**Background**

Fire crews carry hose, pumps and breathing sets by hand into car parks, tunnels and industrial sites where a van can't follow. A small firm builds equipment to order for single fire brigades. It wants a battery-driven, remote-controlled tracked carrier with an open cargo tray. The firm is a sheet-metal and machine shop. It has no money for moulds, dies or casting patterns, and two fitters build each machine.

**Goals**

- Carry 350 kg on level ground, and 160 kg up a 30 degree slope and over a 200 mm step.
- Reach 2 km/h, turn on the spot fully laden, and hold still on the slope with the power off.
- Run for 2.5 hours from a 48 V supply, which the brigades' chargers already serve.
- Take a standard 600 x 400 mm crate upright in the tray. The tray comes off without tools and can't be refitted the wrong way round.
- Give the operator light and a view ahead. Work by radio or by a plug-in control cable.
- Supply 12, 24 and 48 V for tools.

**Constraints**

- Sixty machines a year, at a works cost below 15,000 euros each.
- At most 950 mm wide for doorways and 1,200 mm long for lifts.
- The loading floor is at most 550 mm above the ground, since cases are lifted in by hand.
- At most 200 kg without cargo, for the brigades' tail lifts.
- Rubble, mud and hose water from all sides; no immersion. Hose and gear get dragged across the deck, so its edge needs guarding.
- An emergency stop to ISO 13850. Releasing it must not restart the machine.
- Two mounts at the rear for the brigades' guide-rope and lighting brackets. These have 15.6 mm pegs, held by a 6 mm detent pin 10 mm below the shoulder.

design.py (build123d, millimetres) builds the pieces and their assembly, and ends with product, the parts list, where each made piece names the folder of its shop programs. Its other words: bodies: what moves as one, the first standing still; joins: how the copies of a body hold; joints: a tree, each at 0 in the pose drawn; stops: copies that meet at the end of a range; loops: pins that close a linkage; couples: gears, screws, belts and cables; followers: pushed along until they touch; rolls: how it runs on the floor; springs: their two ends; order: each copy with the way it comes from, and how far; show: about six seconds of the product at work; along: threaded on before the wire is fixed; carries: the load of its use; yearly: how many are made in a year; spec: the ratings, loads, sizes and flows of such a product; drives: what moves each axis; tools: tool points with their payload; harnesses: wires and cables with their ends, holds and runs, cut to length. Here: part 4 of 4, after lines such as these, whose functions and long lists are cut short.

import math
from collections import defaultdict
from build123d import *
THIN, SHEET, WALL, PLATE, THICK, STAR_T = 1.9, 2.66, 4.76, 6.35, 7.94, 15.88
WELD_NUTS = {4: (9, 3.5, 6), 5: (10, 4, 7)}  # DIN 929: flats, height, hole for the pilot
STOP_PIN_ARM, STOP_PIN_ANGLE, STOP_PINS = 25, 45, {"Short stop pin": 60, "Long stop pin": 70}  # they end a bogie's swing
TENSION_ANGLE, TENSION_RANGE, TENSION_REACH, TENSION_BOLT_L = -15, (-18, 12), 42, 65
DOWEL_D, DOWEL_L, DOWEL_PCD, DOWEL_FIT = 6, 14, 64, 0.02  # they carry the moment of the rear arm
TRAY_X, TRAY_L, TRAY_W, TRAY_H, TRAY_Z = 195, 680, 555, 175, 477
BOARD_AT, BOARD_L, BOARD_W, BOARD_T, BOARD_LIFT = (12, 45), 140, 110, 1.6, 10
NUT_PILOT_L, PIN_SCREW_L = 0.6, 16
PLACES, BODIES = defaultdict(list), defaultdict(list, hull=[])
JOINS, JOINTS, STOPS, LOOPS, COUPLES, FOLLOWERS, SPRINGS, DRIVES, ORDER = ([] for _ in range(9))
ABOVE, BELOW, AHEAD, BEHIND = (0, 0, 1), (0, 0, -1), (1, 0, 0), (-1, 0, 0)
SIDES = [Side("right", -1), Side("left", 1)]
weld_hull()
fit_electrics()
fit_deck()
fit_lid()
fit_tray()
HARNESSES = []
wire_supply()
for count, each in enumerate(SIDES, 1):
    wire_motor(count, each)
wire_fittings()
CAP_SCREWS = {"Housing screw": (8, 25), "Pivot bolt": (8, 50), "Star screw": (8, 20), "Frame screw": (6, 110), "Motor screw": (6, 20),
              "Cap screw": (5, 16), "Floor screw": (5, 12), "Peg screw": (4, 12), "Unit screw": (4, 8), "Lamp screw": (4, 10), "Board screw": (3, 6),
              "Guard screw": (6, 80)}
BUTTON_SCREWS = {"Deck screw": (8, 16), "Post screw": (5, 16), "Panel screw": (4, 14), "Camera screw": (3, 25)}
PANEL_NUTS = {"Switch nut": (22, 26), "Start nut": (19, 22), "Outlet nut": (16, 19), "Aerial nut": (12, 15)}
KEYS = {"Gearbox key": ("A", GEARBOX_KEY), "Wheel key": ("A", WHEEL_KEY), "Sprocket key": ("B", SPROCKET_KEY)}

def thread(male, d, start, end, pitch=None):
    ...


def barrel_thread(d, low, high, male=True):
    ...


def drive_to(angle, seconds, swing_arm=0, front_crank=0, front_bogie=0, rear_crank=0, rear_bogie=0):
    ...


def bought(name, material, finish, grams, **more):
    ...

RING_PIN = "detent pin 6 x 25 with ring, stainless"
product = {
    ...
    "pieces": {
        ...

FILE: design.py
        **{f"Weld nut M{d}": bought(f"hexagon weld nut DIN 929 M{d}", "mild steel S235", "steel", round(0.005 * flats ** 2 * high, 1),
                                    threads=[thread(False, d, (0, 0, -NUT_PILOT_L), (0, 0, high - NUT_PILOT_L))])
           for d, (flats, high, _) in WELD_NUTS.items()},
        "Dowel": {"bought": f"ISO2338 {DOWEL_D}x{DOWEL_L}"},
        **{name: bought(f"hardened dowel pin {DOWEL_D} m6 x {length}, steel, ISO 8734", "steel", "bright steel", round(0.22 * length, 1))
           for name, length in STOP_PINS.items()},
        "Ring pin": bought(RING_PIN, "stainless steel 304", "stainless steel", 9.3),
        "Pin ring": bought(RING_PIN, "stainless steel 304", "stainless steel", 1),
        "Standoff": bought("male-female hexagon standoff M3 x 10 + 6, 5.5 across flats, brass", "brass", "brass", 2.23,
                           threads=[thread(True, 3, (0, 0, -0.75), (0, 0, -6)), thread(False, 3, (0, 0, BOARD_LIFT), (0, 0, BOARD_LIFT - 6))]),
        "Flange bolt": bought("hex flange bolt M5 x 12, stainless A2, DIN 6921", "stainless steel 304", "stainless steel", 4.3,
                              threads=[thread(True, 5, (0, 0, 0), (0, 0, -12))]),
        "Pin screw": bought(f"flanged button head screw M8 x {PIN_SCREW_L}, 10.9, ISO 7380-2", "steel", "blackened steel", 10,
                            threads=[thread(True, 8, (0, 0, 0), (0, 0, -PIN_SCREW_L))]),
        "Set screw": {"bought": "ISO4026 M6x8"},
        "End bolt": {"bought": "ISO4017 M8x16", "finish": "blackened steel"},
        "Tension bolt": {"bought": f"ISO4017 M8x{TENSION_BOLT_L}", "finish": "zinc steel"},
        "Wheel nut": {"bought": "ISO7040 M12", "finish": "zinc steel"},
        "Lock nut": {"bought": "ISO7040 M8", "finish": "zinc steel"},
        **{name: {"bought": f"ISO4762 M{d}x{length}"} for name, (d, length) in CAP_SCREWS.items()},
        **{name: {"bought": f"ISO7380 M{d}x{length}", "finish": "blackened steel" if d > 4 else "zinc steel"}
           for name, (d, length) in BUTTON_SCREWS.items()},
        **{name: bought(f"panel nut M{d}, {flats} across flats, 3 high", "brass", "nickel", round(0.022 * flats ** 2 - 0.02 * d ** 2, 1),
                        threads=barrel_thread(d, -3, 0, False))
           for name, (d, flats) in PANEL_NUTS.items()},
        **{name: bought(f"parallel key DIN6885 {form} {w} x {h} x {length}, steel C45", "steel C45", "bright steel", round(w * h * length * 0.0075, 1))
           for name, (form, (w, h, length, _)) in KEYS.items()},
    },
    "bodies": dict(BODIES),
    "joins": JOINS,
    "joints": JOINTS,
    "stops": STOPS,
    "loops": LOOPS,
    "couples": COUPLES,
    "followers": FOLLOWERS,
    "springs": SPRINGS,
    "drives": DRIVES,
    "harnesses": HARNESSES,
    "order": ORDER,
    # 350 kg on the level, 160 kg on slopes and steps. Laden, it climbs nose first and comes down backward.
    "tools": [{"on": "Tray floor-1", "at": [TRAY_X, 0, TRAY_Z + WALL], "payload_kg": 350}],
    "carries": [{"on": ["Tray floor-1"], "newtons": 3434}],
    "spec": {"grams": 176000, "volts": 48, "run_hours": 2.5},
    "rolls": {"along": AHEAD, "wheels": []},
    "show": [
        {"light": True, "seconds": 0.3},
        drive_to(180, 1.2),
        drive_to(270, 0.6, swing_arm=2),
        drive_to(360, 0.6, front_crank=9, front_bogie=8),
        drive_to(450, 0.6, rear_crank=9, rear_bogie=-8),
        drive_to(540, 0.6),
        drive_to(0, 2.2),
    ],
}
